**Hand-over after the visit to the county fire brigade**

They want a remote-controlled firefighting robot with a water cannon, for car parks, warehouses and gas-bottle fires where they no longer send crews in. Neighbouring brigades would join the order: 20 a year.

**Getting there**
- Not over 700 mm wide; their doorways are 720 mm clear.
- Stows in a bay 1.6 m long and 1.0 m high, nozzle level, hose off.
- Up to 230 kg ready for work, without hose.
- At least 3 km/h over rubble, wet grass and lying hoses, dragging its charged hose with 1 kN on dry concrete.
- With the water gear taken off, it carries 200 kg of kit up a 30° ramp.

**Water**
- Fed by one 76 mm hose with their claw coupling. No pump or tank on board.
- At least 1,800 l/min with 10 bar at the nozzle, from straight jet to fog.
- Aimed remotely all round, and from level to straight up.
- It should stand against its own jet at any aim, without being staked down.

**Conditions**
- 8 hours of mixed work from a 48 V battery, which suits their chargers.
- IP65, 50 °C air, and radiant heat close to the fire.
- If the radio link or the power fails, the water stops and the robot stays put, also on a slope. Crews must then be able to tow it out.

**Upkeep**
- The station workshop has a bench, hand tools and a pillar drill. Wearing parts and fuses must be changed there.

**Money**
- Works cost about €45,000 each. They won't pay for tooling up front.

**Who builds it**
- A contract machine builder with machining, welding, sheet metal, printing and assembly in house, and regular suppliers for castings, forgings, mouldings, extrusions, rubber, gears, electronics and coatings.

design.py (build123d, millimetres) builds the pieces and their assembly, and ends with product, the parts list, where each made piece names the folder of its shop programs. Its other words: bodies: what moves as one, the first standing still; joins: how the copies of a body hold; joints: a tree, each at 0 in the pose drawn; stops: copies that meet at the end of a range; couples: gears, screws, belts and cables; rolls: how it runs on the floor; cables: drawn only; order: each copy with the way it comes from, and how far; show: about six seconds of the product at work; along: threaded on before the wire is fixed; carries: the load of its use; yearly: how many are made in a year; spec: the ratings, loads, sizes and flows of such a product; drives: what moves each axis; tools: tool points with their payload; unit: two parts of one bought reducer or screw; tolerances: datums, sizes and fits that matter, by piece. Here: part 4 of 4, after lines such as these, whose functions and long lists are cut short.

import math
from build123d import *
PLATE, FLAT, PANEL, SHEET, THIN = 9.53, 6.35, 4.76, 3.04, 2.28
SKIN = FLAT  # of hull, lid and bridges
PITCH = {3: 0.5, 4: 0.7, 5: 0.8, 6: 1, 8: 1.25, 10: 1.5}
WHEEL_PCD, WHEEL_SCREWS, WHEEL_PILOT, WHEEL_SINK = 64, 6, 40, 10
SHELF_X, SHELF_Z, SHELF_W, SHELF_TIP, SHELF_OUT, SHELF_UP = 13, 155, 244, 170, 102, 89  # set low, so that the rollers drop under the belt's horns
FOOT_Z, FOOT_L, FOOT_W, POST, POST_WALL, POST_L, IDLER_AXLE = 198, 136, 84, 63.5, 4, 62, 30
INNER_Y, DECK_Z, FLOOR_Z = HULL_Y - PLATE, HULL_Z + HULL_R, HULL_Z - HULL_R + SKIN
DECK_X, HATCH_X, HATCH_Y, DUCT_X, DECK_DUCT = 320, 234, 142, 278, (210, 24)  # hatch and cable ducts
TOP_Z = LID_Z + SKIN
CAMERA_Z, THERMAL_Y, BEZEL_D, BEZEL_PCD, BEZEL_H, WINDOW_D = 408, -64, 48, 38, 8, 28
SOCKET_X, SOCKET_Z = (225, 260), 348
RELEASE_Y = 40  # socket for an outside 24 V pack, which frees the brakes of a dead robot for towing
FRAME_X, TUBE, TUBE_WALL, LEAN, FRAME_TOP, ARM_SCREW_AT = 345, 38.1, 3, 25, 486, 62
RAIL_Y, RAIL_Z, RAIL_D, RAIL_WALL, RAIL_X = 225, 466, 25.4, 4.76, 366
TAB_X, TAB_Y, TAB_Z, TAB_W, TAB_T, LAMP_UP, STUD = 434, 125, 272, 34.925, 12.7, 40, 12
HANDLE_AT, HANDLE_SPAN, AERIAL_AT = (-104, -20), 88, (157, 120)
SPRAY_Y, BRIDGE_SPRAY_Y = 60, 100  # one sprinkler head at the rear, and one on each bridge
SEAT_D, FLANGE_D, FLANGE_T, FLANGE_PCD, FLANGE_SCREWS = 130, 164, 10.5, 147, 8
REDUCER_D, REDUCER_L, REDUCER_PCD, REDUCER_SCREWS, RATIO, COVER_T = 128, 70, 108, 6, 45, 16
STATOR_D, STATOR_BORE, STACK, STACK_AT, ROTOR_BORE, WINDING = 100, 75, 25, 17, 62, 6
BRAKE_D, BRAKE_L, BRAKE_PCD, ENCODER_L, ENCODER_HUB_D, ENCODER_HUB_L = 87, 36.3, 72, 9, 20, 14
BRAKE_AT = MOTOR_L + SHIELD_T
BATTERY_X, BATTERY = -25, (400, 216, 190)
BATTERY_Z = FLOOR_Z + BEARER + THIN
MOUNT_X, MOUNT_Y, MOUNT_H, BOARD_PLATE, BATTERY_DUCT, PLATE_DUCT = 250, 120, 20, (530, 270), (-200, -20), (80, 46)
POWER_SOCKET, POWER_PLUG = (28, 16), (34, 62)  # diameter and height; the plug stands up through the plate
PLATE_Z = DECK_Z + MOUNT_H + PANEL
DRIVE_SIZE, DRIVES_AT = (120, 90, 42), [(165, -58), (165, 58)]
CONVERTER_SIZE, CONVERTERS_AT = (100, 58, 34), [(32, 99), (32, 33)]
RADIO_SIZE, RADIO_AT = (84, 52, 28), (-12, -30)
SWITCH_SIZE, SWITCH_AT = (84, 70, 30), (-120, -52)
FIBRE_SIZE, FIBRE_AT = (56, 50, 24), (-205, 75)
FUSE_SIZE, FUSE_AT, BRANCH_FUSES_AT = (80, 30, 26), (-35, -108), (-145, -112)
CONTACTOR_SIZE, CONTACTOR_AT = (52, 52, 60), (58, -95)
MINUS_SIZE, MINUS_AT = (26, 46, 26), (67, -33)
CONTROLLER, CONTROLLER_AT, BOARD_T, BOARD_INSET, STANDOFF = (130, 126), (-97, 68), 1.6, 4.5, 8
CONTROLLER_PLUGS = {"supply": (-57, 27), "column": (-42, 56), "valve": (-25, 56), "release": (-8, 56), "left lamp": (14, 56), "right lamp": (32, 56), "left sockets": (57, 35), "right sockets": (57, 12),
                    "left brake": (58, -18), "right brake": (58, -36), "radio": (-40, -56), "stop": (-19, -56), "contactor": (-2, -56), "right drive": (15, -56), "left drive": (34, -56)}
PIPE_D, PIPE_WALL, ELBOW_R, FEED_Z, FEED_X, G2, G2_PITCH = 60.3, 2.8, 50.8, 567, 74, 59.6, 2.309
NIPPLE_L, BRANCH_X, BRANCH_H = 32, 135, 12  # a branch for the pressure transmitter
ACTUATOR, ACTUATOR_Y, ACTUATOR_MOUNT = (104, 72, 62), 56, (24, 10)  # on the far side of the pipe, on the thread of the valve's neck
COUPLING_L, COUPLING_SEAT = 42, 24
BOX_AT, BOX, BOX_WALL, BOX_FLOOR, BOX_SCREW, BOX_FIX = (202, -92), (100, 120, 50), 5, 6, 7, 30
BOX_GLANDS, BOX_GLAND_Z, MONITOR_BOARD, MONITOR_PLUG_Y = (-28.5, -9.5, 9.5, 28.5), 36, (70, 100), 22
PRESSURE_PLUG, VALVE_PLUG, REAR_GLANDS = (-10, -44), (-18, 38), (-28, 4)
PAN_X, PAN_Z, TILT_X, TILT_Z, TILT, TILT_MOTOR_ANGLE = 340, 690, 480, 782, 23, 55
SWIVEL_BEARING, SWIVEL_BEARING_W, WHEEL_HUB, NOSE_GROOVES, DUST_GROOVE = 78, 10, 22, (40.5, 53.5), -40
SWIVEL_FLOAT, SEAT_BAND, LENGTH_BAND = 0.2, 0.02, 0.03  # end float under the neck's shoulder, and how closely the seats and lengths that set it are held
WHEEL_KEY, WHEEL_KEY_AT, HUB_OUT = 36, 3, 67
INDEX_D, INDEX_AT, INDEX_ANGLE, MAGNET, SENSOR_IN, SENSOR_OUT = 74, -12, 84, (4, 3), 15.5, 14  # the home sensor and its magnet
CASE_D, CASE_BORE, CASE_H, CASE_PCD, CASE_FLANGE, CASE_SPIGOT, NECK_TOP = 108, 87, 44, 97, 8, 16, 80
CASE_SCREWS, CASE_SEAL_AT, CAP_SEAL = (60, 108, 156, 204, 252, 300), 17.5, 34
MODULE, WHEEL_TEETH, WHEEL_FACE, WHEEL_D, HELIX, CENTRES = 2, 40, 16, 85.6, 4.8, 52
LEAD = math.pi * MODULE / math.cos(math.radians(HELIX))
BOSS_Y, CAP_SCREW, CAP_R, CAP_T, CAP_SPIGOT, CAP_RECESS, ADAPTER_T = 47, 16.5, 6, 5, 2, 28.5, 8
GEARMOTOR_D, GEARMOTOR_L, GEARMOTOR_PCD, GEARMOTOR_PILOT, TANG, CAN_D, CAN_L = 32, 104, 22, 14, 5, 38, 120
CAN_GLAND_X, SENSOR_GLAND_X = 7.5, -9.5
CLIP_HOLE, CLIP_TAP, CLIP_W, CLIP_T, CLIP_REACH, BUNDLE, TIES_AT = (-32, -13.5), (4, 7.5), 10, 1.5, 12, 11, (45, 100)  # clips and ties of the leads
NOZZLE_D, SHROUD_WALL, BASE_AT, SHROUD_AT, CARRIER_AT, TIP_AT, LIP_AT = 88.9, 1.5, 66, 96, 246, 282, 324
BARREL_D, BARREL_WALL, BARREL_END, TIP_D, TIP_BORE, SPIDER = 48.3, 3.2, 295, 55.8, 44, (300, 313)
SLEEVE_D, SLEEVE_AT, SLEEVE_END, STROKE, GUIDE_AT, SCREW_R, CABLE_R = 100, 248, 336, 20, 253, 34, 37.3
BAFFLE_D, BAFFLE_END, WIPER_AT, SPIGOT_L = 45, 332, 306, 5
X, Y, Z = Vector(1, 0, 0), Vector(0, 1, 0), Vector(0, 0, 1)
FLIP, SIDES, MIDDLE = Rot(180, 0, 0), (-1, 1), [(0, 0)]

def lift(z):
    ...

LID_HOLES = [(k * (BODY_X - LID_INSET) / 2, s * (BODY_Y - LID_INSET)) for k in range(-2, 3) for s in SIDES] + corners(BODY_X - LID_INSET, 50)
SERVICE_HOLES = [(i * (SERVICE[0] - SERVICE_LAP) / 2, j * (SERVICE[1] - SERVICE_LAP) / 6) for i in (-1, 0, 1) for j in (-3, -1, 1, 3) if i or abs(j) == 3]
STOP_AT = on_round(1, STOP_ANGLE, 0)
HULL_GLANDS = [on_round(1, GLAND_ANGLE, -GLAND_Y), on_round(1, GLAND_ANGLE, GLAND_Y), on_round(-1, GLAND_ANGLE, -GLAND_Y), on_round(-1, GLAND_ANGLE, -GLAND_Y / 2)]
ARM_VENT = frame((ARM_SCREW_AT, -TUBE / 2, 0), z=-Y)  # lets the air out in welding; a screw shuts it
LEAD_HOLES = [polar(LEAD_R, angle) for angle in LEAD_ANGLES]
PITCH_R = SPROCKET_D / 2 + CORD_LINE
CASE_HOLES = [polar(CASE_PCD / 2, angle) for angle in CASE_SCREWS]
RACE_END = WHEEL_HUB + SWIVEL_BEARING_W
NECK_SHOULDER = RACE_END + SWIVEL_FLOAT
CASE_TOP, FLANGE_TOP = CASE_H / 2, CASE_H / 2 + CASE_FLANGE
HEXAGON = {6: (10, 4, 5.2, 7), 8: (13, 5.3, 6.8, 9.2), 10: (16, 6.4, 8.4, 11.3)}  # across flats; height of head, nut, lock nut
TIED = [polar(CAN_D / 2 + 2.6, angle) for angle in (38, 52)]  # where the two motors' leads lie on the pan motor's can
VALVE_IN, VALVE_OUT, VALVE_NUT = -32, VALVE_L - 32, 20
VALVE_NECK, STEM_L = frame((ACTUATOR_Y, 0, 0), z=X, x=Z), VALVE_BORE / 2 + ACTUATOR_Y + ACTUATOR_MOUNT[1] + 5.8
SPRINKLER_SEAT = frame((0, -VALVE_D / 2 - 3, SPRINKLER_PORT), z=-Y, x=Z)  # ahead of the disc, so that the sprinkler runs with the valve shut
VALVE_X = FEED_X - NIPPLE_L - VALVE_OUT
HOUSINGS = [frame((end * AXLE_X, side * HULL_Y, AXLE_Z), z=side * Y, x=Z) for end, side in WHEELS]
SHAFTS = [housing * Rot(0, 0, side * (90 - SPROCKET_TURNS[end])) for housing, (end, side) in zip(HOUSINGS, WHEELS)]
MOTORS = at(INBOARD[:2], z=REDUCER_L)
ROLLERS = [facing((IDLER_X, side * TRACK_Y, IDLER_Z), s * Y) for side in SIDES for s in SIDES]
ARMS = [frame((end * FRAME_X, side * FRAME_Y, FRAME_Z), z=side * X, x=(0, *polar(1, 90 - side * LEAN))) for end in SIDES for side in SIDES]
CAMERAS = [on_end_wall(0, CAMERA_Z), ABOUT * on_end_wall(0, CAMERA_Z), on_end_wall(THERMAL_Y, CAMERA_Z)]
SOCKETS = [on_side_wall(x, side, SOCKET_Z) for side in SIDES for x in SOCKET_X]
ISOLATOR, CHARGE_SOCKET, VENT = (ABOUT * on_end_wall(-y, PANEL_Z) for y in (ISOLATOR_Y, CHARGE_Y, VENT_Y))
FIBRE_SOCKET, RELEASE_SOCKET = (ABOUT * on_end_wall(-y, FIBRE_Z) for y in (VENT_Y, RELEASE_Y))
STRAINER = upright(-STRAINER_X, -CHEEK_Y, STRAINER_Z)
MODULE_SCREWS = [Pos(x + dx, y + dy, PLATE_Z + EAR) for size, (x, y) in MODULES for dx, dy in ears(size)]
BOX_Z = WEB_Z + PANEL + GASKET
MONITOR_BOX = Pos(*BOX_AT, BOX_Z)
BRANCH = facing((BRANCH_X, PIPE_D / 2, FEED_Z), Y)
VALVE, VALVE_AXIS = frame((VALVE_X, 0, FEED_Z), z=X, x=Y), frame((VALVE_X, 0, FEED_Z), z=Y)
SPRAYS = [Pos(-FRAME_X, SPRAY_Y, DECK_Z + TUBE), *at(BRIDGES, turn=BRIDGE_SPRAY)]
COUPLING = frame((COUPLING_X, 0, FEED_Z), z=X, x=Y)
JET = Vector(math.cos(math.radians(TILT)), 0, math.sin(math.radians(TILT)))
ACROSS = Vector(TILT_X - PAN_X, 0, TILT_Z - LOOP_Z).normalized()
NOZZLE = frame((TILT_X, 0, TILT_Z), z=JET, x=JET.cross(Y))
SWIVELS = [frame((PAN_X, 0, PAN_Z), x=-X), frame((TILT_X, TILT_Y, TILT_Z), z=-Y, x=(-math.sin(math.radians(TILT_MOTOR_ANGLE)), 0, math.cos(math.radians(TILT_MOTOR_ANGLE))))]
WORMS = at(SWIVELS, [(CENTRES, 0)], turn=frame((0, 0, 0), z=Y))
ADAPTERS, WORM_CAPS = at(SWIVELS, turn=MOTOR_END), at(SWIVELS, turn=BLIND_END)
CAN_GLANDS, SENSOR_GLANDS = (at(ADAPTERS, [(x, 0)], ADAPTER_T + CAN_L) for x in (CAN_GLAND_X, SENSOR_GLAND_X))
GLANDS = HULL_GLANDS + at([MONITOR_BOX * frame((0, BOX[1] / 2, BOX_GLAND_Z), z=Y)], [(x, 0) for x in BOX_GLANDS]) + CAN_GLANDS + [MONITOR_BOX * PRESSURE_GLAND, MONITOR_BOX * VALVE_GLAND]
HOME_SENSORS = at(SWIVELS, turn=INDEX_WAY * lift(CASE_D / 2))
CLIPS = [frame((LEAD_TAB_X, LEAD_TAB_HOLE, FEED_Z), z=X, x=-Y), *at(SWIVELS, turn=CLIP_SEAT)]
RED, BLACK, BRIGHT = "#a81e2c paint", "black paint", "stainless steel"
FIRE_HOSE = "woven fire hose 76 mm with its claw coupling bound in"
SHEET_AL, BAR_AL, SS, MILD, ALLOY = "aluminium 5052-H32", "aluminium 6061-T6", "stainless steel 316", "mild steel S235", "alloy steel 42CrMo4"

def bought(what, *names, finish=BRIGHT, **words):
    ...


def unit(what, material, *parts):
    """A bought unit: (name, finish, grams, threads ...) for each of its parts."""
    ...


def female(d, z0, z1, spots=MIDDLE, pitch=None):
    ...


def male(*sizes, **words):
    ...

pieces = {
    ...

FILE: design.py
    **unit("deflector spray nozzle, 360 degrees, 6 l/min, with quick couplings in and out", SS, ("Spray head", BRIGHT, 35, male(12, -8, 0, pitch=1))),
    **unit("quick coupling M10 x 1 for 8 mm braided hose, 25 bar", SS, ("Tube fitting", BRIGHT, 15, male(10, -8, 0, pitch=1))),
    **unit("claw coupling for 76 mm fire hose, G2 female", "brass CW617N", ("Inlet coupling", "#e6c08c brass", 800, female(G2, COUPLING_L, COUPLING_SEAT, pitch=G2_PITCH))),
    **unit("butterfly valve G2, 16 bar, EPDM rim, with spring-return actuator 24 V 15 W, 10 N m, 5 s, CAN, IP67; shuts when power or commands fail", "brass CW617N",
           ("Valve body", "#e6c08c brass", 560, male(G2, VALVE_IN, VALVE_IN + COUPLING_L - COUPLING_SEAT, pitch=G2_PITCH),
            [{"male": False, "d": 10, "pitch": 1, "from": list(SPRINKLER_SEAT.position), "to": list((SPRINKLER_SEAT * lift(-9)).position)},
             {"male": True, "d": ACTUATOR_MOUNT[0], "pitch": 1.5, "from": list(VALVE_NECK.position), "to": list((VALVE_NECK * lift(ACTUATOR_MOUNT[1])).position)}]),
           ("Valve nut", BRIGHT, 220, female(G2, VALVE_OUT + VALVE_NUT, VALVE_OUT, pitch=G2_PITCH)), ("Valve disc", BRIGHT, 80), ("Valve actuator", "aluminium", 1100, female(ACTUATOR_MOUNT[0], 0, ACTUATOR_MOUNT[1], pitch=1.5))),
    **bought(FIRE_HOSE, "Hose", finish="#b3a68c fabric", material="fabric", grams=900, prop=True),
    **bought(FIRE_HOSE, "Hose coupling", finish="#e6c08c brass", material="brass CW617N", grams=1100, prop=True),
    **bought(FIRE_HOSE, "Hose binding", finish="#d8484a paint", material="aluminium", grams=150, prop=True),
}
for name, material in (("Track motor windings", "copper"), ("Encoder hub", "brass C360"), ("Lamp lens", "PC"), ("Sleeve lead screw", "stainless steel 303"), ("Valve nut", SS), ("Valve disc", SS), ("Valve actuator", "aluminium")):
    pieces[name]["material"] = material

# ---------------------------------------------------------------- Cables and tubes, inside the hull

def xyz(point):
    return [round(value, 2) for value in Vector(point)]


def spot(place, x=0, y=0, z=0):
    return (place * Pos(x, y, z)).position


def lead(d, finish, **runs):
    """A cable by its corners, body after body; it bends round each at a little over three diameters."""
    bodies, points = zip(*[(body, Vector(point)) for body, corners in runs.items() for point in corners])
    ways = [(b - a).normalized() for a, b in zip(points, points[1:])]
    through = [(bodies[0], points[0], ways[0])]
    for body, point, before, after in zip(bodies[1:], points[1:], ways, ways[1:]):
        tangent = 3.2 * d * math.tan(math.radians(before.get_angle(after) / 2))
        through += [(body, point - before * tangent, before), (body, point + after * tangent, after)]
    through.append((bodies[-1], points[-1], ways[-1]))
    return {"d": d, "finish": finish, "through": [[body, xyz(point), xyz(way)] for body, point, way in through]}


def over(start, z, *stations):
    """Corners that rise from a terminal to the height z and pass over the stations."""
    return [start, *[(*xyz(station)[:2], z) for station in (start, *stations)]]


def link(d, finish, start, z, end):
    return lead(d, finish, frame=[*over(start, z, end), end])


def terminal(size, place, end, across=0):
    return Vector(place[0] + end * (size[0] / 2 - 9), place[1] + across, PLATE_Z + size[2])


def on_controller(name):
    return Vector(*CONTROLLER_AT, PLATE_Z + STANDOFF + BOARD_T) + CONTROLLER_PLUGS[name]


def through_hull(name, z, duct, gland, *outside):
    """From the controller board down a duct and out of a gland in the round end."""
    inside = spot(gland, z=-42)
    return lead(4, DARK, frame=[*over(on_controller(name), z, duct), (*duct, inside.Z), inside, spot(gland, z=52), *outside])


def from_box(k):
    """From the monitor board out through the k-th gland of its box."""
    plug = spot(MONITOR_BOX, BOX_GLANDS[k], MONITOR_PLUG_Y, BOX_FLOOR + STANDOFF + BOARD_T)
    return over(plug, BOX_Z + BOX_GLAND_Z)


def from_box_rear(plug, gland):
    """From the monitor board out through a gland in the back of its box."""
    return [*over(spot(MONITOR_BOX, *plug, BOX_FLOOR + STANDOFF + BOARD_T), BOX_Z + BOX_GLAND_Z), spot(gland, z=-18), spot(gland, z=33)]


def in_clip(clip, bore, along=0):
    return spot(clip, CLIP_REACH, along, bore / 2 + CLIP_T)


def laced(corners, offset):
    """One lead of a bundle: it keeps its place beside the others round every corner."""
    corners, offset = [Vector(corner) for corner in corners], Vector(offset)
    ways = [(b - a).normalized() for a, b in zip(corners, corners[1:])]
    moved = [corners[0] + offset]
    for corner, before, after in zip(corners[1:], ways, ways[1:]):
        mitred = offset - before * (offset.dot(before + after) / before.dot(before + after))
        moved.append(corner + mitred)
        offset = mitred - after * mitred.dot(after)
    return [*moved, corners[-1] + offset]


def across_pan(k, d, *turning, **tilting):
    """The three leads to the turning part are laced together between a fixed clip and a turning one. Their loop stands out on the left, above bolts and fittings, and winds round the spindle either way."""
    loop = [in_clip(CLIPS[0], BUNDLE, 45), in_clip(CLIPS[0], BUNDLE, -40), (214, 165, 615), (264, 165, 645), in_clip(CLIPS[1], BUNDLE, -28), in_clip(CLIPS[1], BUNDLE, 28)]
    corners = laced(loop, ((-2.6, -0.9), (2.6, -0.9), (0, 3.1))[k - 1])
    return lead(d, DARK, frame=[*from_box(k), (BOX_AT[0] + BOX_GLANDS[k], 10, BOX_Z + BOX_GLAND_Z), *corners[:3]], pan=[*corners[3:], *turning], **tilting)


def along_pan_can(k):
    """Past the gear case's nose, and under both ties."""
    return [spot(ADAPTERS[0], 29 + 5.5 * k, TIED[1 - k][1], 12), spot(ADAPTERS[0], *TIED[1 - k], 36), spot(ADAPTERS[0], *TIED[1 - k], ADAPTER_T + CAN_L)]


def track_motor_cables(k):
    """Hall cable and three phases of 6 mm2, encoder, brake."""
    side, motor, drive = SIDES[k], MOTORS[k], DRIVES_AT[k]

    def down_the_duct(start, z, corner):
        return [*over(start, z, (DUCT_X, corner.Y)), (DUCT_X, corner.Y, 272), (corner.X, corner.Y, 236), corner]

    windings = [lead(d, finish, frame=[*down_the_duct(terminal(DRIVE_SIZE, drive, 1, side * across), 380, spot(motor, *hole, BRAKE_AT + turn)), spot(motor, *hole, STACK_AT + STACK + WINDING)])
                for hole, (d, finish, across, turn) in zip(LEAD_HOLES, ((4, DARK, 20, 14), (5.5, PHASE, 6, 20), (5.5, PHASE, -6, 28), (5.5, PHASE, -18, 36)))]
    encoder = lead(4, DARK, frame=down_the_duct(terminal(DRIVE_SIZE, drive, 1, side * -32), 372, spot(motor, 25, z=BRAKE_AT + BRAKE_L + 5)))
    coil = spot(motor, z=BRAKE_AT + 22) - BRAKE_D / 2 * X
    brake = lead(4, DARK, frame=[*over(on_controller(("right brake", "left brake")[k]), 387, (200, side * 45), (DUCT_X, side * 45)), (DUCT_X, side * 45, 262), coil + (-25, 0, 60), coil - 25 * X, coil])
    return [*windings, encoder, brake]


def home_sensor_cable(swivel, sensor, gland):
    beside = CENTRES - 27
    return lead(3, DARK, pan=[spot(sensor, z=SENSOR_OUT), spot(sensor, z=SENSOR_OUT + 12), spot(swivel, beside, 110), spot(gland, beside - CENTRES - SENSOR_GLAND_X - 3, 0, 30), spot(gland, z=30), spot(gland, z=-6)])


def socket_cables(k):
    side, (near, far) = SIDES[k], [spot(socket, z=-12) for socket in SOCKETS[2 * k:2 * k + 2]]
    return [lead(6, DARK, frame=[*over(on_controller(("right sockets", "left sockets")[k]), 392, (120, side * 118)), (170, side * 118, SOCKET_Z), (near.X - 3, side * 118, SOCKET_Z), near - 3 * X]),
            lead(4.5, DARK, frame=[near + 3 * X, near + (3, -side * 22, 0), far + (0, -side * 22, 0), far])]


PLUS, MINUS, PHASE, DARK, DATA, WATER = "red rubber", "black rubber", "orange rubber", "dark grey rubber", "blue rubber", "black rubber"
POLES = [Vector(*BATTERY_DUCT, BATTERY_Z + BATTERY[2] + POWER_PLUG[1]) + 6 * side * Y for side in SIDES]
CONTACTOR_STUDS = [Vector(CONTACTOR_AT[0] + s * 14, CONTACTOR_AT[1], PLATE_Z + CONTACTOR_SIZE[2]) for s in SIDES]
ISOLATOR_BACK, CHARGE_BACK = spot(ISOLATOR, z=-53), spot(CHARGE_SOCKET, z=-12)


def to_back(d, finish, start, end, way=X):
    """From a terminal on the plate into the back of something in an end wall."""
    return lead(d, finish, frame=[*over(start, end.Z, end + way * 30), end])


# Supply rails
#   48 V, 100 A: battery plug, main fuse, isolator, then a 15 A fuse to the converters and the contactor to the two motor drives; back by the minus bar. The charge socket joins ahead of the isolator by a 25 A fuse.
#   24 V, 15 A: first converter to the controller board, and from there, each by a fuse of its own, to the lamps, column, sprinkler valve, contactor coil, drives' logic, brakes and each side's sockets.
#   12 V, 6 A: second converter to the radio, network unit and fibre converter; the cameras take it over their network cables. Radio and wireless LAN share the aerial.
# Track motors (35 A, 60 A peak), their Hall sensors and encoders: each side's motor drive, through the front duct.
# Brakes: controller board, through the front duct. The release socket feeds their coils past blocking diodes, with the robot dead.
# Commands: the receiver takes the console's telegrams by radio, or from the network unit by fibre or wireless LAN, and passes them on by CAN. Its safety relay opens when they fail.
#   Receiver and motor drives have a CAN bus of their own inside the hull. The sockets are on a second one, and the controller board passes telegrams between the two.
# Pan, tilt and sleeve motors with their drivers and encoders, and the main valve: monitor board, 24 V and CAN from the left front socket. Home sensors: each gear motor's driver, which checks its encoder by them.
#   Pan, tilt, sleeve and valve each have a plug-in fuse on that board.
# Pressure transmitter and tilt sensor: monitor board.
# Coding pins key every plug on the monitor and controller boards to its own socket, and its lead is marked with the socket's name.
# The stop button and the receiver's safety relay feed two force-guided relays on the controller board.
#   These drop the contactor, the drives' torque, the brakes' supply and the sockets' relay, so that the main valve's spring shuts it.
cables = [
    link(8, PLUS, POLES[0], 378, terminal(FUSE_SIZE, FUSE_AT, -1)),
    link(8, MINUS, POLES[1], 398, terminal(MINUS_SIZE, MINUS_AT, -1)),
    to_back(8, PLUS, terminal(FUSE_SIZE, FUSE_AT, 1, -4), ISOLATOR_BACK + (0, -14, 2)),
    to_back(8, PLUS, CONTACTOR_STUDS[0], ISOLATOR_BACK + (0, 12, 17)),
    *[link(6.5, PLUS, CONTACTOR_STUDS[1] + (0, 3.3 * side, 0), 398, terminal(DRIVE_SIZE, drive, -1, -28)) for side, drive in zip(SIDES, DRIVES_AT)],
    *[link(6.5, MINUS, terminal(MINUS_SIZE, MINUS_AT, 1, 9 * side), 388, terminal(DRIVE_SIZE, drive, -1, -14)) for side, drive in zip(SIDES, DRIVES_AT)],
    to_back(6.5, PLUS, terminal(FUSE_SIZE, BRANCH_FUSES_AT, -1, 6), ISOLATOR_BACK + (0, 12, -12)),
    *[link(4, PLUS, terminal(FUSE_SIZE, BRANCH_FUSES_AT, 1, 6) + 2.5 * side * X, 381, terminal(CONVERTER_SIZE, converter, -1, -12)) for side, converter in zip(SIDES, CONVERTERS_AT)],
    *[link(4, MINUS, terminal(MINUS_SIZE, MINUS_AT, -1, 12 - 3 * side), 373, terminal(CONVERTER_SIZE, converter, -1, 12)) for side, converter in zip(SIDES, CONVERTERS_AT)],
    link(6.5, PLUS, terminal(FUSE_SIZE, FUSE_AT, 1, 5), 363, terminal(FUSE_SIZE, BRANCH_FUSES_AT, 1, -6)),
    to_back(4, PLUS, terminal(FUSE_SIZE, BRANCH_FUSES_AT, -1, -6), CHARGE_BACK + 5 * Z),
    to_back(4, MINUS, terminal(MINUS_SIZE, MINUS_AT, -1, -12), CHARGE_BACK - 5 * Z),
    *[link(4, finish, terminal(CONVERTER_SIZE, CONVERTERS_AT[0], 1, 10 * side), 372, on_controller("supply") + 4 * side * Y) for side, finish in zip(SIDES, (PLUS, MINUS))],
    *[link(4, DARK, terminal(CONVERTER_SIZE, CONVERTERS_AT[1], 1, across), 364, end)
      for across, end in ((0, terminal(RADIO_SIZE, RADIO_AT, -1)), (-14, terminal(SWITCH_SIZE, SWITCH_AT, 1, 24)), (14, terminal(FIBRE_SIZE, FIBRE_AT, 1, -10)))],
    link(5, DATA, terminal(SWITCH_SIZE, SWITCH_AT, -1, 20), 396, terminal(FIBRE_SIZE, FIBRE_AT, -1)),
    to_back(5, DATA, terminal(SWITCH_SIZE, SWITCH_AT, -1), spot(CAMERAS[1], z=-SKIN - 42)),
    lead(5, DATA, frame=[*over(terminal(SWITCH_SIZE, SWITCH_AT, 1), CAMERA_Z, (200, 0)), spot(CAMERAS[0], z=-SKIN - 42)]),
    lead(5, DATA, frame=[*over(terminal(SWITCH_SIZE, SWITCH_AT, 1, -20), 425, (150, THERMAL_Y)), (200, THERMAL_Y, CAMERA_Z), spot(CAMERAS[2], z=-SKIN - 42)]),
    *[link(3, DARK, start, z, Vector(*AERIAL_AT, TOP_Z - 12) + offset * Y) for start, z, offset in ((terminal(RADIO_SIZE, RADIO_AT, 1, -12), 424, -2), (terminal(SWITCH_SIZE, SWITCH_AT, 1, 12), 430, 2))],
    to_back(3, "yellow plastic", terminal(FIBRE_SIZE, FIBRE_AT, -1, 14), spot(FIBRE_SOCKET, z=-12)),
    link(5, DARK, on_controller("radio"), 362, terminal(RADIO_SIZE, RADIO_AT, 1, 8)),
    link(5, DATA, terminal(SWITCH_SIZE, SWITCH_AT, 1, -10), 388, terminal(RADIO_SIZE, RADIO_AT, -1, -14)),
    lead(4, DARK, frame=[*over(on_controller("release"), 376, (-225, RELEASE_Y)), spot(RELEASE_SOCKET, z=-36), spot(RELEASE_SOCKET, z=-12)]),
    *[link(5, DARK, on_controller(name), 378, terminal(DRIVE_SIZE, drive, -1, 24)) for name, drive in zip(("right drive", "left drive"), DRIVES_AT)],
    lead(4, DARK, frame=[*over(on_controller("contactor"), 355, (CONTACTOR_AT[0], -45)), (CONTACTOR_AT[0], CONTACTOR_AT[1] + CONTACTOR_SIZE[0] / 2, 355)]),
    lead(5, DARK, frame=[*over(on_controller("stop"), 366, (100, 0), (DUCT_X, 0)), (DUCT_X, 0, spot(STOP_AT, 0, 45, -38).Z), spot(STOP_AT, 0, 45, -38), spot(STOP_AT, 0, 19, -38)]),
    *[cable for k in (0, 1) for cable in track_motor_cables(k) + socket_cables(k)],

    *[through_hull(name, 368, (DUCT_X, side * 92), gland, (TAB_X + 6, side * (TAB_Y - 26), TAB_Z + LAMP_UP - 2)) for name, side, gland in zip(("right lamp", "left lamp"), SIDES, HULL_GLANDS)],
    through_hull("column", 356, (-DUCT_X, -50), HULL_GLANDS[2], (-TAB_X - 4, 21.6 - TAB_Y, 307)),
    through_hull("valve", 360, (-DUCT_X, -38), HULL_GLANDS[3], spot(STRAINER, -10, 94, 39), spot(STRAINER, -10, 12, 39)),

    lead(6, DARK, frame=[*from_box(0), (BOX_AT[0] + BOX_GLANDS[0], 202, BOX_Z + BOX_GLAND_Z), (250, 202, 440), (SOCKET_X[1], 202, 392), spot(SOCKETS[3], 0, 26, 23), spot(SOCKETS[3], 0, 18, 23)]),
    across_pan(1, 5, *along_pan_can(0), (280, -190, 632), spot(CAN_GLANDS[1], z=48), spot(CAN_GLANDS[1], z=-6)),
    across_pan(2, 5, *along_pan_can(1), spot(CAN_GLANDS[0], 32, 18, 16), spot(CAN_GLANDS[0], 32, 18, 44), spot(CAN_GLANDS[0], z=44), spot(CAN_GLANDS[0], z=-6)),
    across_pan(3, 4, (262, 10, 735), (300, -45, 765), (380, -80, 780), (395, -150, 842), in_clip(CLIPS[2], 4, 38), in_clip(CLIPS[2], 4, -25), (398, -25, 826),
               tilt=[spot(NOZZLE, CABLE_R, 34, -26), spot(NOZZLE, CABLE_R, 0, 25), spot(NOZZLE, CABLE_R, 0, 140), spot(NOZZLE, SCREW_R, 0, 160), spot(NOZZLE, SCREW_R, 0, CARRIER_AT - SPIGOT_L - 62)]),
    *map(home_sensor_cable, SWIVELS, HOME_SENSORS, SENSOR_GLANDS),
    lead(4, DARK, frame=[*from_box_rear(PRESSURE_PLUG, GLANDS[-2]), (121, -95, 478), spot(BRANCH, -89, 0, 88), spot(BRANCH, z=88), spot(BRANCH, z=BRANCH_H + 48)]),
    lead(4, DARK, frame=[*from_box_rear(VALVE_PLUG, GLANDS[-1]), (119, -55, 487), (119, 114, 487), (119, 114, FEED_Z), (VALVE_X + 24, 114, FEED_Z)]),

    # Sprinkler, in steel-braided PTFE hose with a fire sleeve: from the main valve's inlet, beside the lid, through the strainer and its valve to the rear head, and to the heads on the bridges
    lead(8, WATER, frame=[spot(VALVE * SPRINKLER_SEAT, z=20), spot(VALVE * SPRINKLER_SEAT, z=49), (54, 45, 468), (54, 185, 460), (-380, 185, 449), (-410, 135, 370), spot(STRAINER, -12, 84, 16), spot(STRAINER, -12, 12, 16)]),
    lead(8, WATER, frame=[*over(spot(STRAINER, 12, 12, 16), 322), (-400, SPRAY_Y, DECK_Z + TUBE + 7), spot(SPRAYS[0], -9.8, 0, 7)]),
    lead(8, WATER, frame=[*over(spot(STRAINER, 12, 12, 34), 338), (-412, 95, 352), (-375, 176, 449), (0, 176, 449), (43, 160, 505), spot(SPRAYS[1], -45, 0, 7), spot(SPRAYS[1], -9.8, 0, 7)]),
    lead(8, WATER, frame=[spot(SPRAYS[1], 9.8, 0, 7), spot(SPRAYS[2], -9.8, 0, 7)]),
]


# ---------------------------------------------------------------- Bodies, joins and order of assembly

def nth(k, *names, each=1):
    """The copies that belong to the k-th wheel, side or swivel."""
    return [f"{name}-{(k - 1) * each + n}" for name in names for n in range(1, each + 1)]


def every(count, *names):
    return nth(1, *names, each=count)


def chain(how, *copies):
    return [[a, b, how] for a, b in zip(copies, copies[1:])]


def onto(how, base, copies):
    return [[copy, base, how] for copy in copies]


def put(copies, way, travel):
    return {"put": copies, "from": xyz(way), "travel": travel}


def first(copy):
    return {"put": [copy]}


def axis_of(place):
    return Plane(place).z_dir


def wheel_shaft_name(k):
    return f"Drive shaft-{k}" if k <= 2 else f"Idle shaft-{k - 2}"


def wheel_body(k):
    keyed_on = nth(k, "Drive key", "Reducer output") if k <= 2 else []
    return [wheel_shaft_name(k), *nth(k, "Sprocket", "Wear sleeve", "Inner spacer", "Shaft circlip"), *nth(k, "Sprocket screw", each=WHEEL_SCREWS), *nth(k, "Wheel bearing inner", each=2), *keyed_on]


def rotor_body(k):
    return nth(k, "Rotor shaft", "Track motor rotor", "Reducer input", "Brake disc", "Encoder hub", "Encoder set screw") + nth(k, "Rotor key", "Rotor bearing inner", each=2)


def spindle_side(k):
    return nth(k, "Spindle", "Dust seal", "Wheel key", "Index ring", "Index magnet", "Worm wheel", "Spindle circlip") + nth(k, "Water seal", "Swivel bearing inner", each=2)


def case_side(k):
    return [*nth(k, "Neck", "Gear case", "Swivel cover", "Worm cap", "Motor adapter", "Gear motor", "Motor can", "Home sensor", "Sensor gland"), *nth(k, "Swivel bearing outer", "Worm bearing outer", "Worm shim", "Case seal", each=2), *nth(k, "Cap seal", each=3),
            *nth(k, "Case screw", each=2 * len(CASE_SCREWS)), *nth(k, "Worm cap screw", "Gear motor screw", "Can screw", each=4), f"Cable gland-{8 + k}"]


def worm_body(k):
    return nth(k, "Worm", "Gear motor shaft", "Override", "Override seal") + nth(k, "Worm bearing inner", each=2)


WHEEL_NAMES, SIDE_NAMES, SWIVEL_NAMES = ("right track", "left track", "right rear wheel", "left rear wheel"), ("right", "left"), ("pan", "tilt")
LOOP = ["Neck-1", "Elbow-2", "Side pipe-1", "Elbow-3", "Loop pipe-1", "Elbow-4", "Neck-2"]
WALLS = ["Front wall-1", "Side wall-1", "Rear wall-1", "Side wall-2"]

bodies = {
    "frame": ["Belly-1"],
    **{name: wheel_body(k) for k, name in enumerate(WHEEL_NAMES, 1)},
    **{f"{side} rotor": rotor_body(k) for k, side in enumerate(SIDE_NAMES, 1)},
    **{f"roller {k}": nth(k, "Roller", "Roller bearing outer", "Roller circlip") for k in range(1, 5)},
    "valve": ["Valve disc-1"],
    "pan": LOOP[1:-1] + case_side(1) + case_side(2) + ["Bundle clip-2", "Lead clip-1", "Clip screw-2", "Clip screw-3"] + every(2, "Cable tie"),
    **{f"{name} worm": worm_body(k) for k, name in enumerate(SWIVEL_NAMES, 1)},
    "tilt": spindle_side(2) + ["Elbow-5", "Nipple-2", "Flat seal-2"] + nth(
        1, "Nozzle base", "Barrel", "Nozzle gland", "Shroud", "Sleeve carrier", "Sleeve motor", "Barrel seal", "Nozzle tip", "Sleeve seal", "Tip wear ring", "Carrier wear ring", "Baffle"),
    "sleeve": nth(1, "Pattern sleeve", "Sleeve nut", "Guide screw"),
    "lead screw": ["Sleeve lead screw-1"],
}

joins = [
    *onto("weld", "Belly-1", every(2, "Hull side", "Bearer", "Front lug", "Rear lug") + every(3, "Lamp tab") + nth(1, "Deck", "Front cross bar", "Rear cross bar", "Stop plate")),
    *onto("weld", "Deck-1", every(2, "Hull side") + WALLS), *onto("weld", "Rim-1", WALLS), *chain("weld", *WALLS, WALLS[0]),
    *[[*nth(k, "Side rib", "Hull side"), "weld"] for k in (1, 2)],
    *onto("weld", "Rear cross bar-1", nth(1, "Frame arm", each=2)), *onto("weld", "Front cross bar-1", nth(2, "Frame arm", each=2)),
    *[join for k in range(1, 5) for join in chain("weld", f"Arm cap-{k}", f"Frame arm-{k}", f"Rail-{2 - k % 2}") + chain("press", f"Rail plug-{k}", f"Rail-{2 - k % 2}")],
    *onto("weld", "Grab bar-1", every(2, "Front lug")), *onto("weld", "Grab bar-2", every(2, "Rear lug")), *onto("weld", "Rear frame-1", every(2, "Cheek")),
    *[join for k in (1, 2) for join in chain("weld", *nth(k, "Idler axle", "Tensioner arm", "Tensioner foot", "Tensioner post", "Tensioner arm"))],
    *[[*nth(k, "Bridge web", "Bridge"), "weld"] for k in (1, 2)],  # in stitches of 25 every 75, so that the bridge stays straight
    *chain("weld", *nth(1, "Nipple", "Feed pipe", "Elbow", "Spindle")), *onto("weld", "Feed pipe-1", every(2, "Saddle") + nth(1, "Branch", "Lead tab")), ["Box tray-1", "Bridge web-2", "weld"],
    *chain("weld", *LOOP), *chain("weld", "Spindle-2", "Elbow-5", "Nipple-2"), *chain("weld", *nth(1, "Barrel", "Nozzle base")),

    *[join for k in range(1, 5) for join in onto("press", wheel_shaft_name(k), nth(k, "Wheel bearing inner", each=2) + nth(k, "Wear sleeve")) + onto("press", f"Bearing housing-{k}", nth(k, "Shaft seal"))],
    *[join for k in range(1, 5) for join in chain("press", *nth(k, "Roller bearing outer", "Roller"))],
    *[join for k in (1, 2) for shaft, ring in (("Rotor shaft", "Rotor bearing inner"), ("Worm", "Worm bearing inner"), ("Spindle", "Swivel bearing inner")) for join in onto("press", f"{shaft}-{k}", nth(k, ring, each=2))],
    *[[*nth(k, a, b), "glue"] for k in (1, 2) for a, b in (("Track motor stator", "Motor housing"), ("Track motor rotor", "Rotor shaft"), ("Index magnet", "Index ring"))],
    *[[*nth(k, "Battery pad", "Battery strap"), "glue"] for k in (1, 2)],
    ["Sleeve nut-1", "Pattern sleeve-1", "press"],  # knurled
    ["Monitor fuses-1", "Monitor board-1", "glue"],  # soldered by the holder's pins
    *onto("tie", "Motor can-1", every(2, "Cable tie")),
]

hull_steps = [
    first("Belly-1"), put(every(2, "Bearer"), Z, 400), put(["Hull side-1"], -Y, 40), put(["Hull side-2"], Y, 40), put(["Side rib-1"], -Y, 40), put(["Side rib-2"], Y, 40), put(["Deck-1"], Z, 40),
    put(WALLS[::2], Z, 160), put(WALLS[1::2], Z, 160), put(["Rim-1"], Z, 40), put(["Front cross bar-1", "Rear cross bar-1"], Z, 200),
    put(every(4, "Frame arm"), Z, 260), put(every(4, "Arm cap"), Z, 40), put(every(2, "Rail"), X, 900),
    put(every(2, "Front lug") + every(2, "Lamp tab"), X, 120), put(every(2, "Rear lug") + ["Lamp tab-3"], -X, 120), put(every(2, "Grab bar"), Y, 500), put(["Stop plate-1"], axis_of(STOP_AT), 300),
    put(nth(1, "Rail plug", each=2), -X, 160), put(nth(2, "Rail plug", each=2), X, 160), put(["Drain plug-1"], -Y, 120), put(["Drain plug-2"], Y, 120),
    *[put(nth(k, "Arm screw"), axis_of(arm * ARM_VENT), 120) for k, arm in enumerate(ARMS, 1)],
    *[put([f"Cable gland-{k}"], axis_of(gland), 300) for k, gland in enumerate(HULL_GLANDS, 1)],
    put(["Stop button body-1", "Stop button head-1"], axis_of(STOP_AT), 300),
    *[{"put": [copy], "path": [xyz(axis_of(STOP_AT) * -40), [-250, 0, 0], [0, 0, 400]]} for copy in ("Panel nut-1", "Stop button contacts-1")],
    put(["Isolator body-1", "Isolator knob-1", "Charge socket-1", "Vent-1", "Fibre socket-1", "Brake release socket-1"], -X, 300),
    {"put": ["Panel nut-2"], "path": [[70, 0, 0], [0, 0, 200]]}, {"put": ["Isolator contacts-1"], "path": [[30, 0, 0], [0, 0, 200]]},
    {"group": "rear frame", "steps": [first("Rear frame-1"), put(every(2, "Cheek"), X, 120)]}, put(["@rear frame"], -X, 100),
    *[step for k, side in enumerate(SIDES, 1) for step in (put(nth(k, "Cheek bolt", each=2), side * Y, 120), {"put": nth(k, "Cheek nut", each=2), "path": [xyz(side * -100 * Y), [-35, 0, 0], [0, 0, 400]]})],
    put(nth(1, "Strainer head", "Strainer bowl"), -Y, 120), {"put": every(2, "Strainer screw"), "path": [[0, 60, 0], [0, 0, 300]]},
]


def motor_steps(k, out):
    bearings = [nth(2 * k - n, "Rotor bearing outer", "Rotor bearing inner") for n in (1, 0)]
    key_way = Plane(MOTORS[k - 1]).x_dir
    return [
        {"group": f"rotor {k}", "steps": [first(f"Rotor shaft-{k}"), put(nth(k, "Track motor rotor"), -out, 120), put(bearings[0], out, 60), put(bearings[1], -out, 100), put(nth(k, "Rotor key", each=2), key_way, 60)]},
        {"group": f"motor {k}", "steps": [first(f"Motor housing-{k}"), put(nth(k, "Track motor stator", "Track motor windings"), -out, 60), put([f"@rotor {k}"], -out, 100), put(nth(k, "End shield"), -out, 100),
                                          put(nth(k, "Brake body", "Brake disc"), -out, 80), put(nth(k, "Encoder body", "Encoder hub"), -out, 40), put(nth(k, "Brake screw", each=3), -out, 80),
                                          put(nth(k, "Encoder set screw"), key_way, 80)]},
    ]


def wheel_steps(k):
    out = axis_of(HOUSINGS[k - 1])
    bearings = [nth(2 * k - n, "Wheel bearing outer", "Wheel bearing inner") for n in (1, 0)]
    steps = [first(f"Bearing housing-{k}"), put(bearings[0], -out, 80), put(nth(k, "Inner spacer", "Outer spacer"), -out, 80), put(bearings[1], -out, 80), put(nth(k, "Housing circlip"), -out, 40),
             put(nth(k, "Shaft seal"), out, 40), put([f"@shaft {k}"], out, 140), put(nth(k, "Shaft circlip"), -out, 80), put(nth(k, "Housing seal"), -out, 80)]
    if k <= 2:
        steps += [put(nth(k, "Drive key"), Plane(SHAFTS[k - 1]).x_dir, 120), put(nth(k, "Reducer case", "Reducer output", "Reducer input"), -out, 80), put([f"@motor {k}"], -out, 80), put(nth(k, "Motor screw", each=4), -out, 140)]
    else:
        steps += [put(nth(k - 2, "Axle cover"), -out, 40)]
    shaft = {"group": f"shaft {k}", "steps": [first(wheel_shaft_name(k)), put(nth(k, "Wear sleeve"), -out, 120)]}
    return [*(motor_steps(k, out) if k <= 2 else []), shaft, {"group": f"wheel unit {k}", "steps": steps + [put(nth(k, "Reducer screw", each=REDUCER_SCREWS), out, 140)]},
            put([f"@wheel unit {k}"], out, 320), put(nth(k, "Flange screw", each=FLANGE_SCREWS), out, 140)]


def tensioner_steps(k):
    """The slack belt is laid round both loose sprockets and slid on with them. The tensioner then goes in under its horns, and lifts it."""
    out, rollers = SIDES[k - 1] * Y, list(zip((2 * k - 1, 2 * k), (-Y, Y)))
    drop = FOOT_Z - SHELF_Z - FLAT - HEXAGON[10][2]
    return [
        {"group": f"belt {k}", "steps": [{"put": [f"Sprocket-{k}", f"Sprocket-{k + 2}"]}, {"put": [f"Track-{k}"], "in_place": "wound"}]},
        put([f"@belt {k}"], out, 200), put([screw for n in (k, k + 2) for screw in nth(n, "Sprocket screw", each=WHEEL_SCREWS)], out, 100),
        *[{"group": f"roller {n}", "steps": [first(f"Roller-{n}"), put(nth(n, "Roller bearing outer", "Roller bearing inner"), way, 40), put(nth(n, "Roller circlip"), way, 40)]} for n, way in rollers],
        {"group": f"tensioner {k}", "steps": [
            first(f"Tensioner foot-{k}"), put(nth(k, "Tensioner arm"), Z, 40), put(nth(k, "Tensioner post"), Z, 200), put(nth(k, "Idler axle"), out, 160),
            {"put": nth(k, "Tension screw", each=4), "path": [[0, 0, 82], xyz(out * 160)]}, put(nth(k, "Tension nut", each=4), -Z, 80), put(nth(k, "Shelf"), -Z, 160), put(nth(k, "Tension lock nut", each=4), -Z, 80),
            *[step for n, way in rollers for step in (put([f"@roller {n}"], way, 80), put(nth(n, "Axle circlip"), way, 60))]]},
        {"put": [f"@tensioner {k}"], "path": [[0, 0, -drop], xyz(out * 200)]},  # the jack screws make this lift, with the shelf bolted on
        put(nth(k, "Shelf bolt", each=2), out, 200),
    ]


electric_steps = [
    *[step for k, (window, camera) in enumerate((("Camera window-1", "Video camera-1"), ("Camera window-2", "Video camera-2"), ("Thermal window-1", "Thermal camera-1")), 1) for out in [axis_of(CAMERAS[k - 1])] for step in (
        {"group": f"bezel {k}", "steps": [first(f"Bezel-{k}"), put([window], -out, 20), put(nth(k, "Window seal"), -out, 20)]},
        {"put": [camera], "path": [xyz(out * -30), [0, 0, 160]]}, put([f"@bezel {k}"], out, 300), put(nth(k, "Bezel screw", each=3), out, 300))],
    *[{"group": f"strap {k}", "steps": [first(f"Battery strap-{k}"), put(nth(k, "Battery pad"), -Z, 220)]} for k in (1, 2)],
    put(["Battery tray-1"], Z, 500), put(["Battery-1"], Z, 500), put(["@strap 1", "@strap 2"], Z, 500), put(every(4, "Strap screw"), Z, 500), put(every(4, "Rubber mount"), Z, 260),
    *[{"put": [f"Deck grommet-{k}"], "path": [[0, 0, 40], [-end * 100, 0, 0], [0, 0, 200]]} for k, end in enumerate(SIDES, 1)],
    {"group": "electronics", "steps": [
        first("Electronics plate-1"), put(every(2, "Motor drive") + nth(1, "Plate grommet", "Branch fuses", "Converter 24 V", "Converter 12 V", "Radio receiver", "Network unit", "Fibre converter", "Main fuse", "Contactor", "Minus bar") + every(4, "Standoff"), Z, 40),
        put(every(len(MODULE_SCREWS), "Module screw") + ["Controller board-1"], Z, 80), put(every(4, "Board screw"), Z, 80)]},
    put(["@electronics"], Z, 260), put(every(4, "Mount screw"), Z, 260), put(["Battery plug-1"], Z, 260),
    *[put(nth(k, "Accessory socket", each=2), side * Y, 240) for k, side in enumerate(SIDES, 1)], put(every(2, "Socket cap"), -Y, 240), put(["Socket cap-3"], Y, 240),
    {"put": ["Visor-1"], "path": [[12, 0, 0], [0, 0, 200]]}, put(every(4, "Visor screw"), X, 240),
    *[{"group": f"lamp {k}", "steps": [{"put": nth(k, "Lamp", "Lamp lens")}, put(nth(k, "Lamp nut"), -Z, 40)]} for k in (1, 2)],
    put(["@lamp 1", "@lamp 2"], Z, 260), put(nth(1, "Signal column", "Signal column white light", "Signal column red light"), Z, 260),
]

body_steps = [
    {"group": "lid", "steps": [first("Lid-1"), put(["Aerial-1"], Z, 60)]},
    {"group": "hatch", "steps": [first("Hatch-1"), put(["Handle-1"], Z, 60), put(every(2, "Handle screw"), -Z, 40)]},
    put(["Lid gasket-1"], Z, 100), put(["@lid"], Z, 100), put(every(len(LID_HOLES), "Lid screw"), Z, 240),
    put(["Hatch gasket-1"], Z, 240), put(["@hatch"], Z, 240), put(every(len(SERVICE_HOLES), "Hatch screw"), Z, 240),
    *[put(copies, side * Y, 240) for k, side in enumerate(SIDES, 1) for copies in (nth(k, "Guard spacer", each=2), nth(k, "Side guard"), nth(k, "Guard screw", each=2))],
    put(["Spray head-1"], Z, 340),
]


def case_screw_steps(k, face):
    """The screws of a swivel's cover (face 0) or neck (face 1) come in from the side, under the pipes."""
    plane = Plane(SWIVELS[k - 1] * (FLIP, Pos())[face])
    return [{"put": [copy], "path": [xyz(plane.z_dir * 18), xyz((plane.x_dir * x + plane.y_dir * y) * 8)]} for copy, (x, y) in zip(nth(2 * k - 1 + face, "Case screw", each=len(CASE_HOLES)), CASE_HOLES)]


def spindle_steps(k):
    up = axis_of(SWIVELS[k - 1])
    bearings = [nth(2 * k - n, "Swivel bearing outer", "Swivel bearing inner") for n in (1, 0)]
    return [put(nth(k, "Dust seal"), up, 120), put(nth(k, "Swivel cover"), up, 120), put([f"Case seal-{2 * k - 1}"], up, 120), put(bearings[0], up, 120), put(nth(k, "Wheel key"), Plane(SWIVELS[k - 1]).x_dir, 340),
            put([f"@index ring {k}"], up, 120), put(nth(k, "Worm wheel"), up, 120), put(bearings[1], up, 120), put(nth(k, "Spindle circlip"), up, 120), put(nth(k, "Water seal", each=2), up, 120), put(nth(k, "Gear case"), up, 120),
            *case_screw_steps(k, 0), put(nth(k, "Home sensor"), axis_of(HOME_SENSORS[k - 1]), 60)]


def worm_steps(k):
    way = axis_of(ADAPTERS[k - 1])
    bearings = [nth(2 * k - n, "Worm bearing outer", "Worm bearing inner") for n in (1, 0)]
    return [{"put": nth(k, "Worm"), "from": xyz(-way), "travel": 120, "lead": LEAD, "at": xyz(WORMS[k - 1].position)}, put(bearings[0], -way, 60), put(bearings[1], way, 60),
            put([f"Worm shim-{2 * k - 1}"], -way, 60), put([f"Worm shim-{2 * k}"], way, 60), put([f"@worm cap {k}"], -way, 60), put(nth(k, "Worm cap screw", each=4), -way, 60), put([f"@gear motor {k}"], way, 60),
            put(nth(k, "Motor can"), way, 140), put(nth(k, "Can screw", each=4), way, 160), put([f"Cable gland-{8 + k}"], way, 40), put(nth(k, "Sensor gland"), way, 40)]


monitor_steps = [
    *[{"group": f"gear motor {k}", "steps": [first(f"Motor adapter-{k}"), put(nth(k, "Gear motor", "Gear motor shaft"), way, 40), put(nth(k, "Gear motor screw", each=4), -way, 40),
                                              put([f"Cap seal-{3 * k - 1}"], -way, 40), put([f"Cap seal-{3 * k}"], way, 120)]} for k, way in enumerate(map(axis_of, ADAPTERS), 1)],
    *[{"group": f"override {k}", "steps": [first(f"Override-{k}"), put(nth(k, "Override seal"), -way, 30)]} for k, way in enumerate(map(axis_of, ADAPTERS), 1)],
    *[{"group": f"worm cap {k}", "steps": [first(f"Worm cap-{k}"), put([f"Cap seal-{3 * k - 2}"], way, 20), put([f"@override {k}"], way, 40)]} for k, way in enumerate(map(axis_of, ADAPTERS), 1)],
    *[{"group": f"index ring {k}", "steps": [first(f"Index ring-{k}"), put(nth(k, "Index magnet"), way, 20)]} for k, way in enumerate(map(axis_of, HOME_SENSORS), 1)],
    {"group": "outlet", "steps": [first("Spindle-2"), put(["Elbow-5"], Y, 40), put(["Nipple-2"], JET, 40), *spindle_steps(2)]},
    {"group": "loop", "steps": [first(LOOP[0]), *[put([copy], way, 260) for copy, way in zip(LOOP[1:], (Z, -Y, -Y, ACROSS, ACROSS, Y))], put(["Case seal-2"], -Z, 20), put(["Case seal-4"], Y, 20)]},
    {"group": "sleeve", "steps": [first("Pattern sleeve-1"), put(["Sleeve nut-1"], -JET, 60)]},
    {"group": "carrier", "steps": [first("Sleeve carrier-1"), put(nth(1, "Sleeve motor", "Sleeve lead screw"), -JET, 90)]},
    {"group": "tip", "steps": [first("Nozzle tip-1"), put(["Barrel seal-1"], -JET, 40)]},
    {"group": "nozzle", "steps": [first("Nozzle base-1"), put(["Barrel-1"], JET, 40), put(["Nozzle gland-1"], -JET, 40), *[put([copy], JET, 260) for copy in (
        "Shroud-1", "@carrier", "Carrier wear ring-1", "@tip", "Sleeve seal-1", "Tip wear ring-1", "Baffle-1", "@sleeve")], put(["Guide screw-1"], Y.cross(JET), 80)]},
    {"group": "monitor", "steps": [
        first("Feed pipe-1"), put(["Nipple-1"], -X, 40), put(nth(1, "Branch", "Lead tab"), Y, 40), put(every(2, "Saddle"), -Z, 40), put(["Elbow-1"], X, 40), put(["Spindle-1"], Z, 40), put(["Pressure transmitter-1"], Y, 40),
        *spindle_steps(1), put(["@loop"], Z, 160), *case_screw_steps(1, 1), put(["@outlet"], Y, 400), *case_screw_steps(2, 1), *worm_steps(1), *worm_steps(2),
        put(["Flat seal-2"], JET, 100), put(["@nozzle"], JET, 100), put(["Flat seal-1"], -X, 40), put(nth(1, "Valve body", "Valve nut", "Valve disc", "Valve actuator"), -X, 100),
        put(["Tube fitting-1"], -Z, 40), put(["Flat seal-3"], -X, 80), put(["Inlet coupling-1"], -X, 100),
        *[put([copy], axis_of(place), 40) for k, (clip, place) in enumerate(zip(("Bundle clip-1", "Bundle clip-2", "Lead clip-1"), CLIPS), 1) for copy in (clip, f"Clip screw-{k}")],
        {"put": every(2, "Cable tie"), "in_place": "tied"}]},
    {"group": "bridge 1", "steps": [first("Bridge-1"), put(["Bridge web-1"], -Z, 80), put(["Spray head-2"], axis_of(SPRAYS[1]), 60)]},
    {"group": "monitor board", "steps": [first("Monitor board-1"), put(["Monitor fuses-1"], Z, 40)]},
    {"group": "bridge 2", "steps": [
        first("Bridge-2"), put(["Bridge web-2"], -Z, 80), put(["Box tray-1"], -X, 40), put(["Spray head-3"], axis_of(SPRAYS[2]), 60), put(["Foot gasket-1"], Z, 80), put(["Monitor box-1"], Z, 80),
        put(every(2, "Box screw") + nth(2, "Standoff", each=4), Z, 120), put(nth(2, "Cable gland", each=4), Y, 320), put(["Cable gland-11", "Cable gland-12"], -X, 40),
        put(["@monitor board"], Z, 120), put(nth(2, "Board screw", each=4), Z, 120)]},
    {"group": "module", "steps": [first("@monitor"), put(["@bridge 1", "@bridge 2"], -Z, 60), put(["Pipe bolt-1"], Z, 500), {"put": ["Pipe bolt-2"], "path": [[0, 0, 30], [-40, 0, 0], [0, 0, 500]]}, put(every(4, "Pipe nut"), -Z, 80),
                                  *[{"put": copies, "path": [[0, 0, 14], [0, -320, 0]]} for copies in (["Box gasket-1"], ["Box cover-1"])], put(every(4, "Box cover screw"), Z, 500)]},
    put(["@module"], Z, 240), *[{"put": [f"Rail bolt-{k}", f"Rail bolt-{k + 2}"], "path": [[0, 0, -45], [0, side * 200, 0]]} for k, side in enumerate(SIDES, 1)],
    put(every(8, "Rail nut"), Z, 500), put(["Monitor plug-1"], Y, 240),
    put(nth(1, "Hose", "Hose coupling", "Hose binding"), -X, 700),
]


# ---------------------------------------------------------------- Axes

def hinge(name, on, place, axis, **words):
    return {"name": name, "type": "hinge", "on": on, "moves": name, "at": xyz(place.position), "axis": [round(value, 5) for value in axis], **words}


def axis_drive(joint, by, rated, peak, speed, brake=False):
    return {"joint": joint, "by": by, "rated": rated, "peak": peak, "speed": speed, "brake": brake}


def held_face(diameter, z, band):
    """A face held this closely to the one on which its piece seats."""
    return {"general": "ISO 2768-mK", "features": [{"at": [-diameter / 2, 0, z], "place": band, "ra": 1.6}]}


product = {
    "name": "Tracked firefighting robot with water monitor",
    "yearly": 20,
    "pieces": pieces,
    "bodies": bodies,
    "joins": joins,
    "joints": [
        *[hinge(name, "frame", housing, Y) for name, housing in zip(WHEEL_NAMES, HOUSINGS)],
        *[hinge(f"{side} rotor", "frame", motor, Y) for side, motor in zip(SIDE_NAMES, MOTORS)],
        *[hinge(f"roller {k}", "frame", roller, Y) for k, roller in enumerate(ROLLERS, 1)],
        hinge("valve", "frame", VALVE_AXIS, Y, range=[0, 90]),
        # Within these ranges the monitor board keeps the nozzle off hull and hose, by the gear motors' absolute encoders
        hinge("pan", "frame", SWIVELS[0], Z, range=[-180, 180]),
        hinge("tilt", "pan", SWIVELS[1], -Y, range=[-90 - TILT, 90 - TILT]),
        *[hinge(f"{name} worm", "pan", worm, axis_of(worm)) for name, worm in zip(SWIVEL_NAMES, WORMS)],
        {**hinge("sleeve", "tilt", NOZZLE * lift(SLEEVE_AT), JET, range=[0, STROKE]), "type": "slide"},
        hinge("lead screw", "tilt", NOZZLE * Pos(SCREW_R, 0, CARRIER_AT), JET),
    ],
    "couples": [
        *[{"follows": f"{side} rotor", "drive": f"{side} track", "ratio": RATIO, "between": nth(k, "Reducer input", "Reducer output"), "unit": True} for k, side in enumerate(SIDE_NAMES, 1)],
        *[{"follows": f"{side} rear wheel", "drive": f"{side} track", "between": [f"Sprocket-{k + 2}", f"Sprocket-{k}"], "belt": f"Track-{k}"} for k, side in enumerate(SIDE_NAMES, 1)],
        *[{"follows": f"roller {n}", "drive": f"{side} track", "between": [f"Roller-{n}", f"Sprocket-{k}"], "belt": f"Track-{k}"} for k, side in enumerate(SIDE_NAMES, 1) for n in (2 * k - 1, 2 * k)],
        *[{"follows": f"{name} worm", "drive": name, "ratio": hand * WHEEL_TEETH, "between": nth(k, "Worm", "Worm wheel")} for k, (name, hand) in enumerate(zip(SWIVEL_NAMES, (1, -1)), 1)],
        {"follows": "lead screw", "drive": "sleeve", "ratio": -360 / PITCH[5], "between": ["Sleeve lead screw-1", "Sleeve nut-1"]},
    ],
    "stops": [{"joint": "sleeve", "at": end, "between": ["Guide screw-1", "Sleeve carrier-1"]} for end in (0, STROKE)],
    "drives": [
        *[axis_drive(f"{side} track", nth(k, "Track motor stator", "Track motor rotor"), 160, 280, 392, brake=True) for k, side in enumerate(SIDE_NAMES, 1)],
        *[axis_drive(name, nth(k, "Gear motor", "Gear motor shaft"), 60, 90, 16.5) for k, name in enumerate(SWIVEL_NAMES, 1)],  # the worms lock themselves
        axis_drive("sleeve", nth(1, "Sleeve motor", "Sleeve lead screw"), 200, 300, 5),
        axis_drive("valve", nth(1, "Valve actuator", "Valve disc"), 10, 10, 18),
    ],
    "rolls": {"along": [1, 0, 0], "wheels": []},
    "tools": [{"on": "Rail-1", "at": [0, 0, RAIL_Z], "payload_kg": 200}, {"on": "Baffle-1", "at": xyz(spot(NOZZLE, z=BAFFLE_END)), "payload_kg": 1}],  # cargo; the water in the nozzle
    "tolerances": {
        "Neck": held_face(SWIVEL_BEARING - 2, NECK_SHOULDER, SEAT_BAND),
        "Swivel cover": held_face(SWIVEL_BEARING - 2, RACE_END, SEAT_BAND),
        "Gear case": held_face(CASE_PCD, CASE_TOP, LENGTH_BAND),
        "Index ring": held_face(HUB_OUT - 2, -WHEEL_HUB, LENGTH_BAND),
    },
    "cables": cables,
    "order": [*hull_steps, *[step for k in range(1, 5) for step in wheel_steps(k)], *tensioner_steps(1), *tensioner_steps(2), *electric_steps, *body_steps, *monitor_steps],
    "show": [
        {"move": {"valve": 90}, "seconds": 0.3},
        {"move": {"roll": round(2 * math.pi * PITCH_R), "right track": 360, "left track": 360}, "seconds": 1.5},
        {"light": True, "seconds": 0.3},
        {"move": {"pan": 60, "tilt": 40}, "seconds": 1.2},
        {"move": {"valve": 0, "sleeve": STROKE}, "seconds": 0.6},
        {"move": {"pan": -60, "tilt": 30}, "seconds": 1.8},
        {"move": {"pan": 0, "tilt": 0, "sleeve": 0, "roll": 0, "right track": 0, "left track": 0}, "seconds": 1.2},
    ],
    "carries": [{"on": every(2, "Rail"), "newtons": 1960}],
    "spec": {
        "grams": 205000,  # the base's 180 kg, and an estimated 25 kg of monitor and mount
        "size": [None, 690, None], "volts": 48, "watts": 2750, "ip": 65, "run_hours": 8,
        "flows": [{"of": "water", "bar": 10, "in": xyz(spot(COUPLING, z=10)), "out": xyz(spot(NOZZLE, 17, 0, SPIDER[1] + 2)), "open": {"valve": 0}, "shut": {"valve": 90}, "bore": 31}],
        # The jet's recoil at full flow. The hull pivots on its sprockets. With 1.25 in hand against tipping, and 1.1 against sliding at a friction of 0.5, the nozzle may have
        #   2.8 bar at any aim; level, 4.5 bar ahead and 3.1 abeam or astern; 6.9 bar at 23 degrees up ahead; 10 bar from 40 degrees up ahead, 50 abeam and 65 astern.
        # Below those aims the monitor board opens the valve only so far that even 16 bar at the inlet keeps within these, less on a slope; it lowers the nozzle only after the valve has reported.
        # A stop, a lost link or a broken lead takes the valve's power or commands away: the worms keep the aim, and the spring shuts the water off.
        "loads": [{"on": "Baffle-1", "newtons": 1500, "way": xyz(-JET), "at": xyz(spot(NOZZLE, z=BAFFLE_END))}, {"in": "Feed pipe-1", "bar": 10}],
    },
}
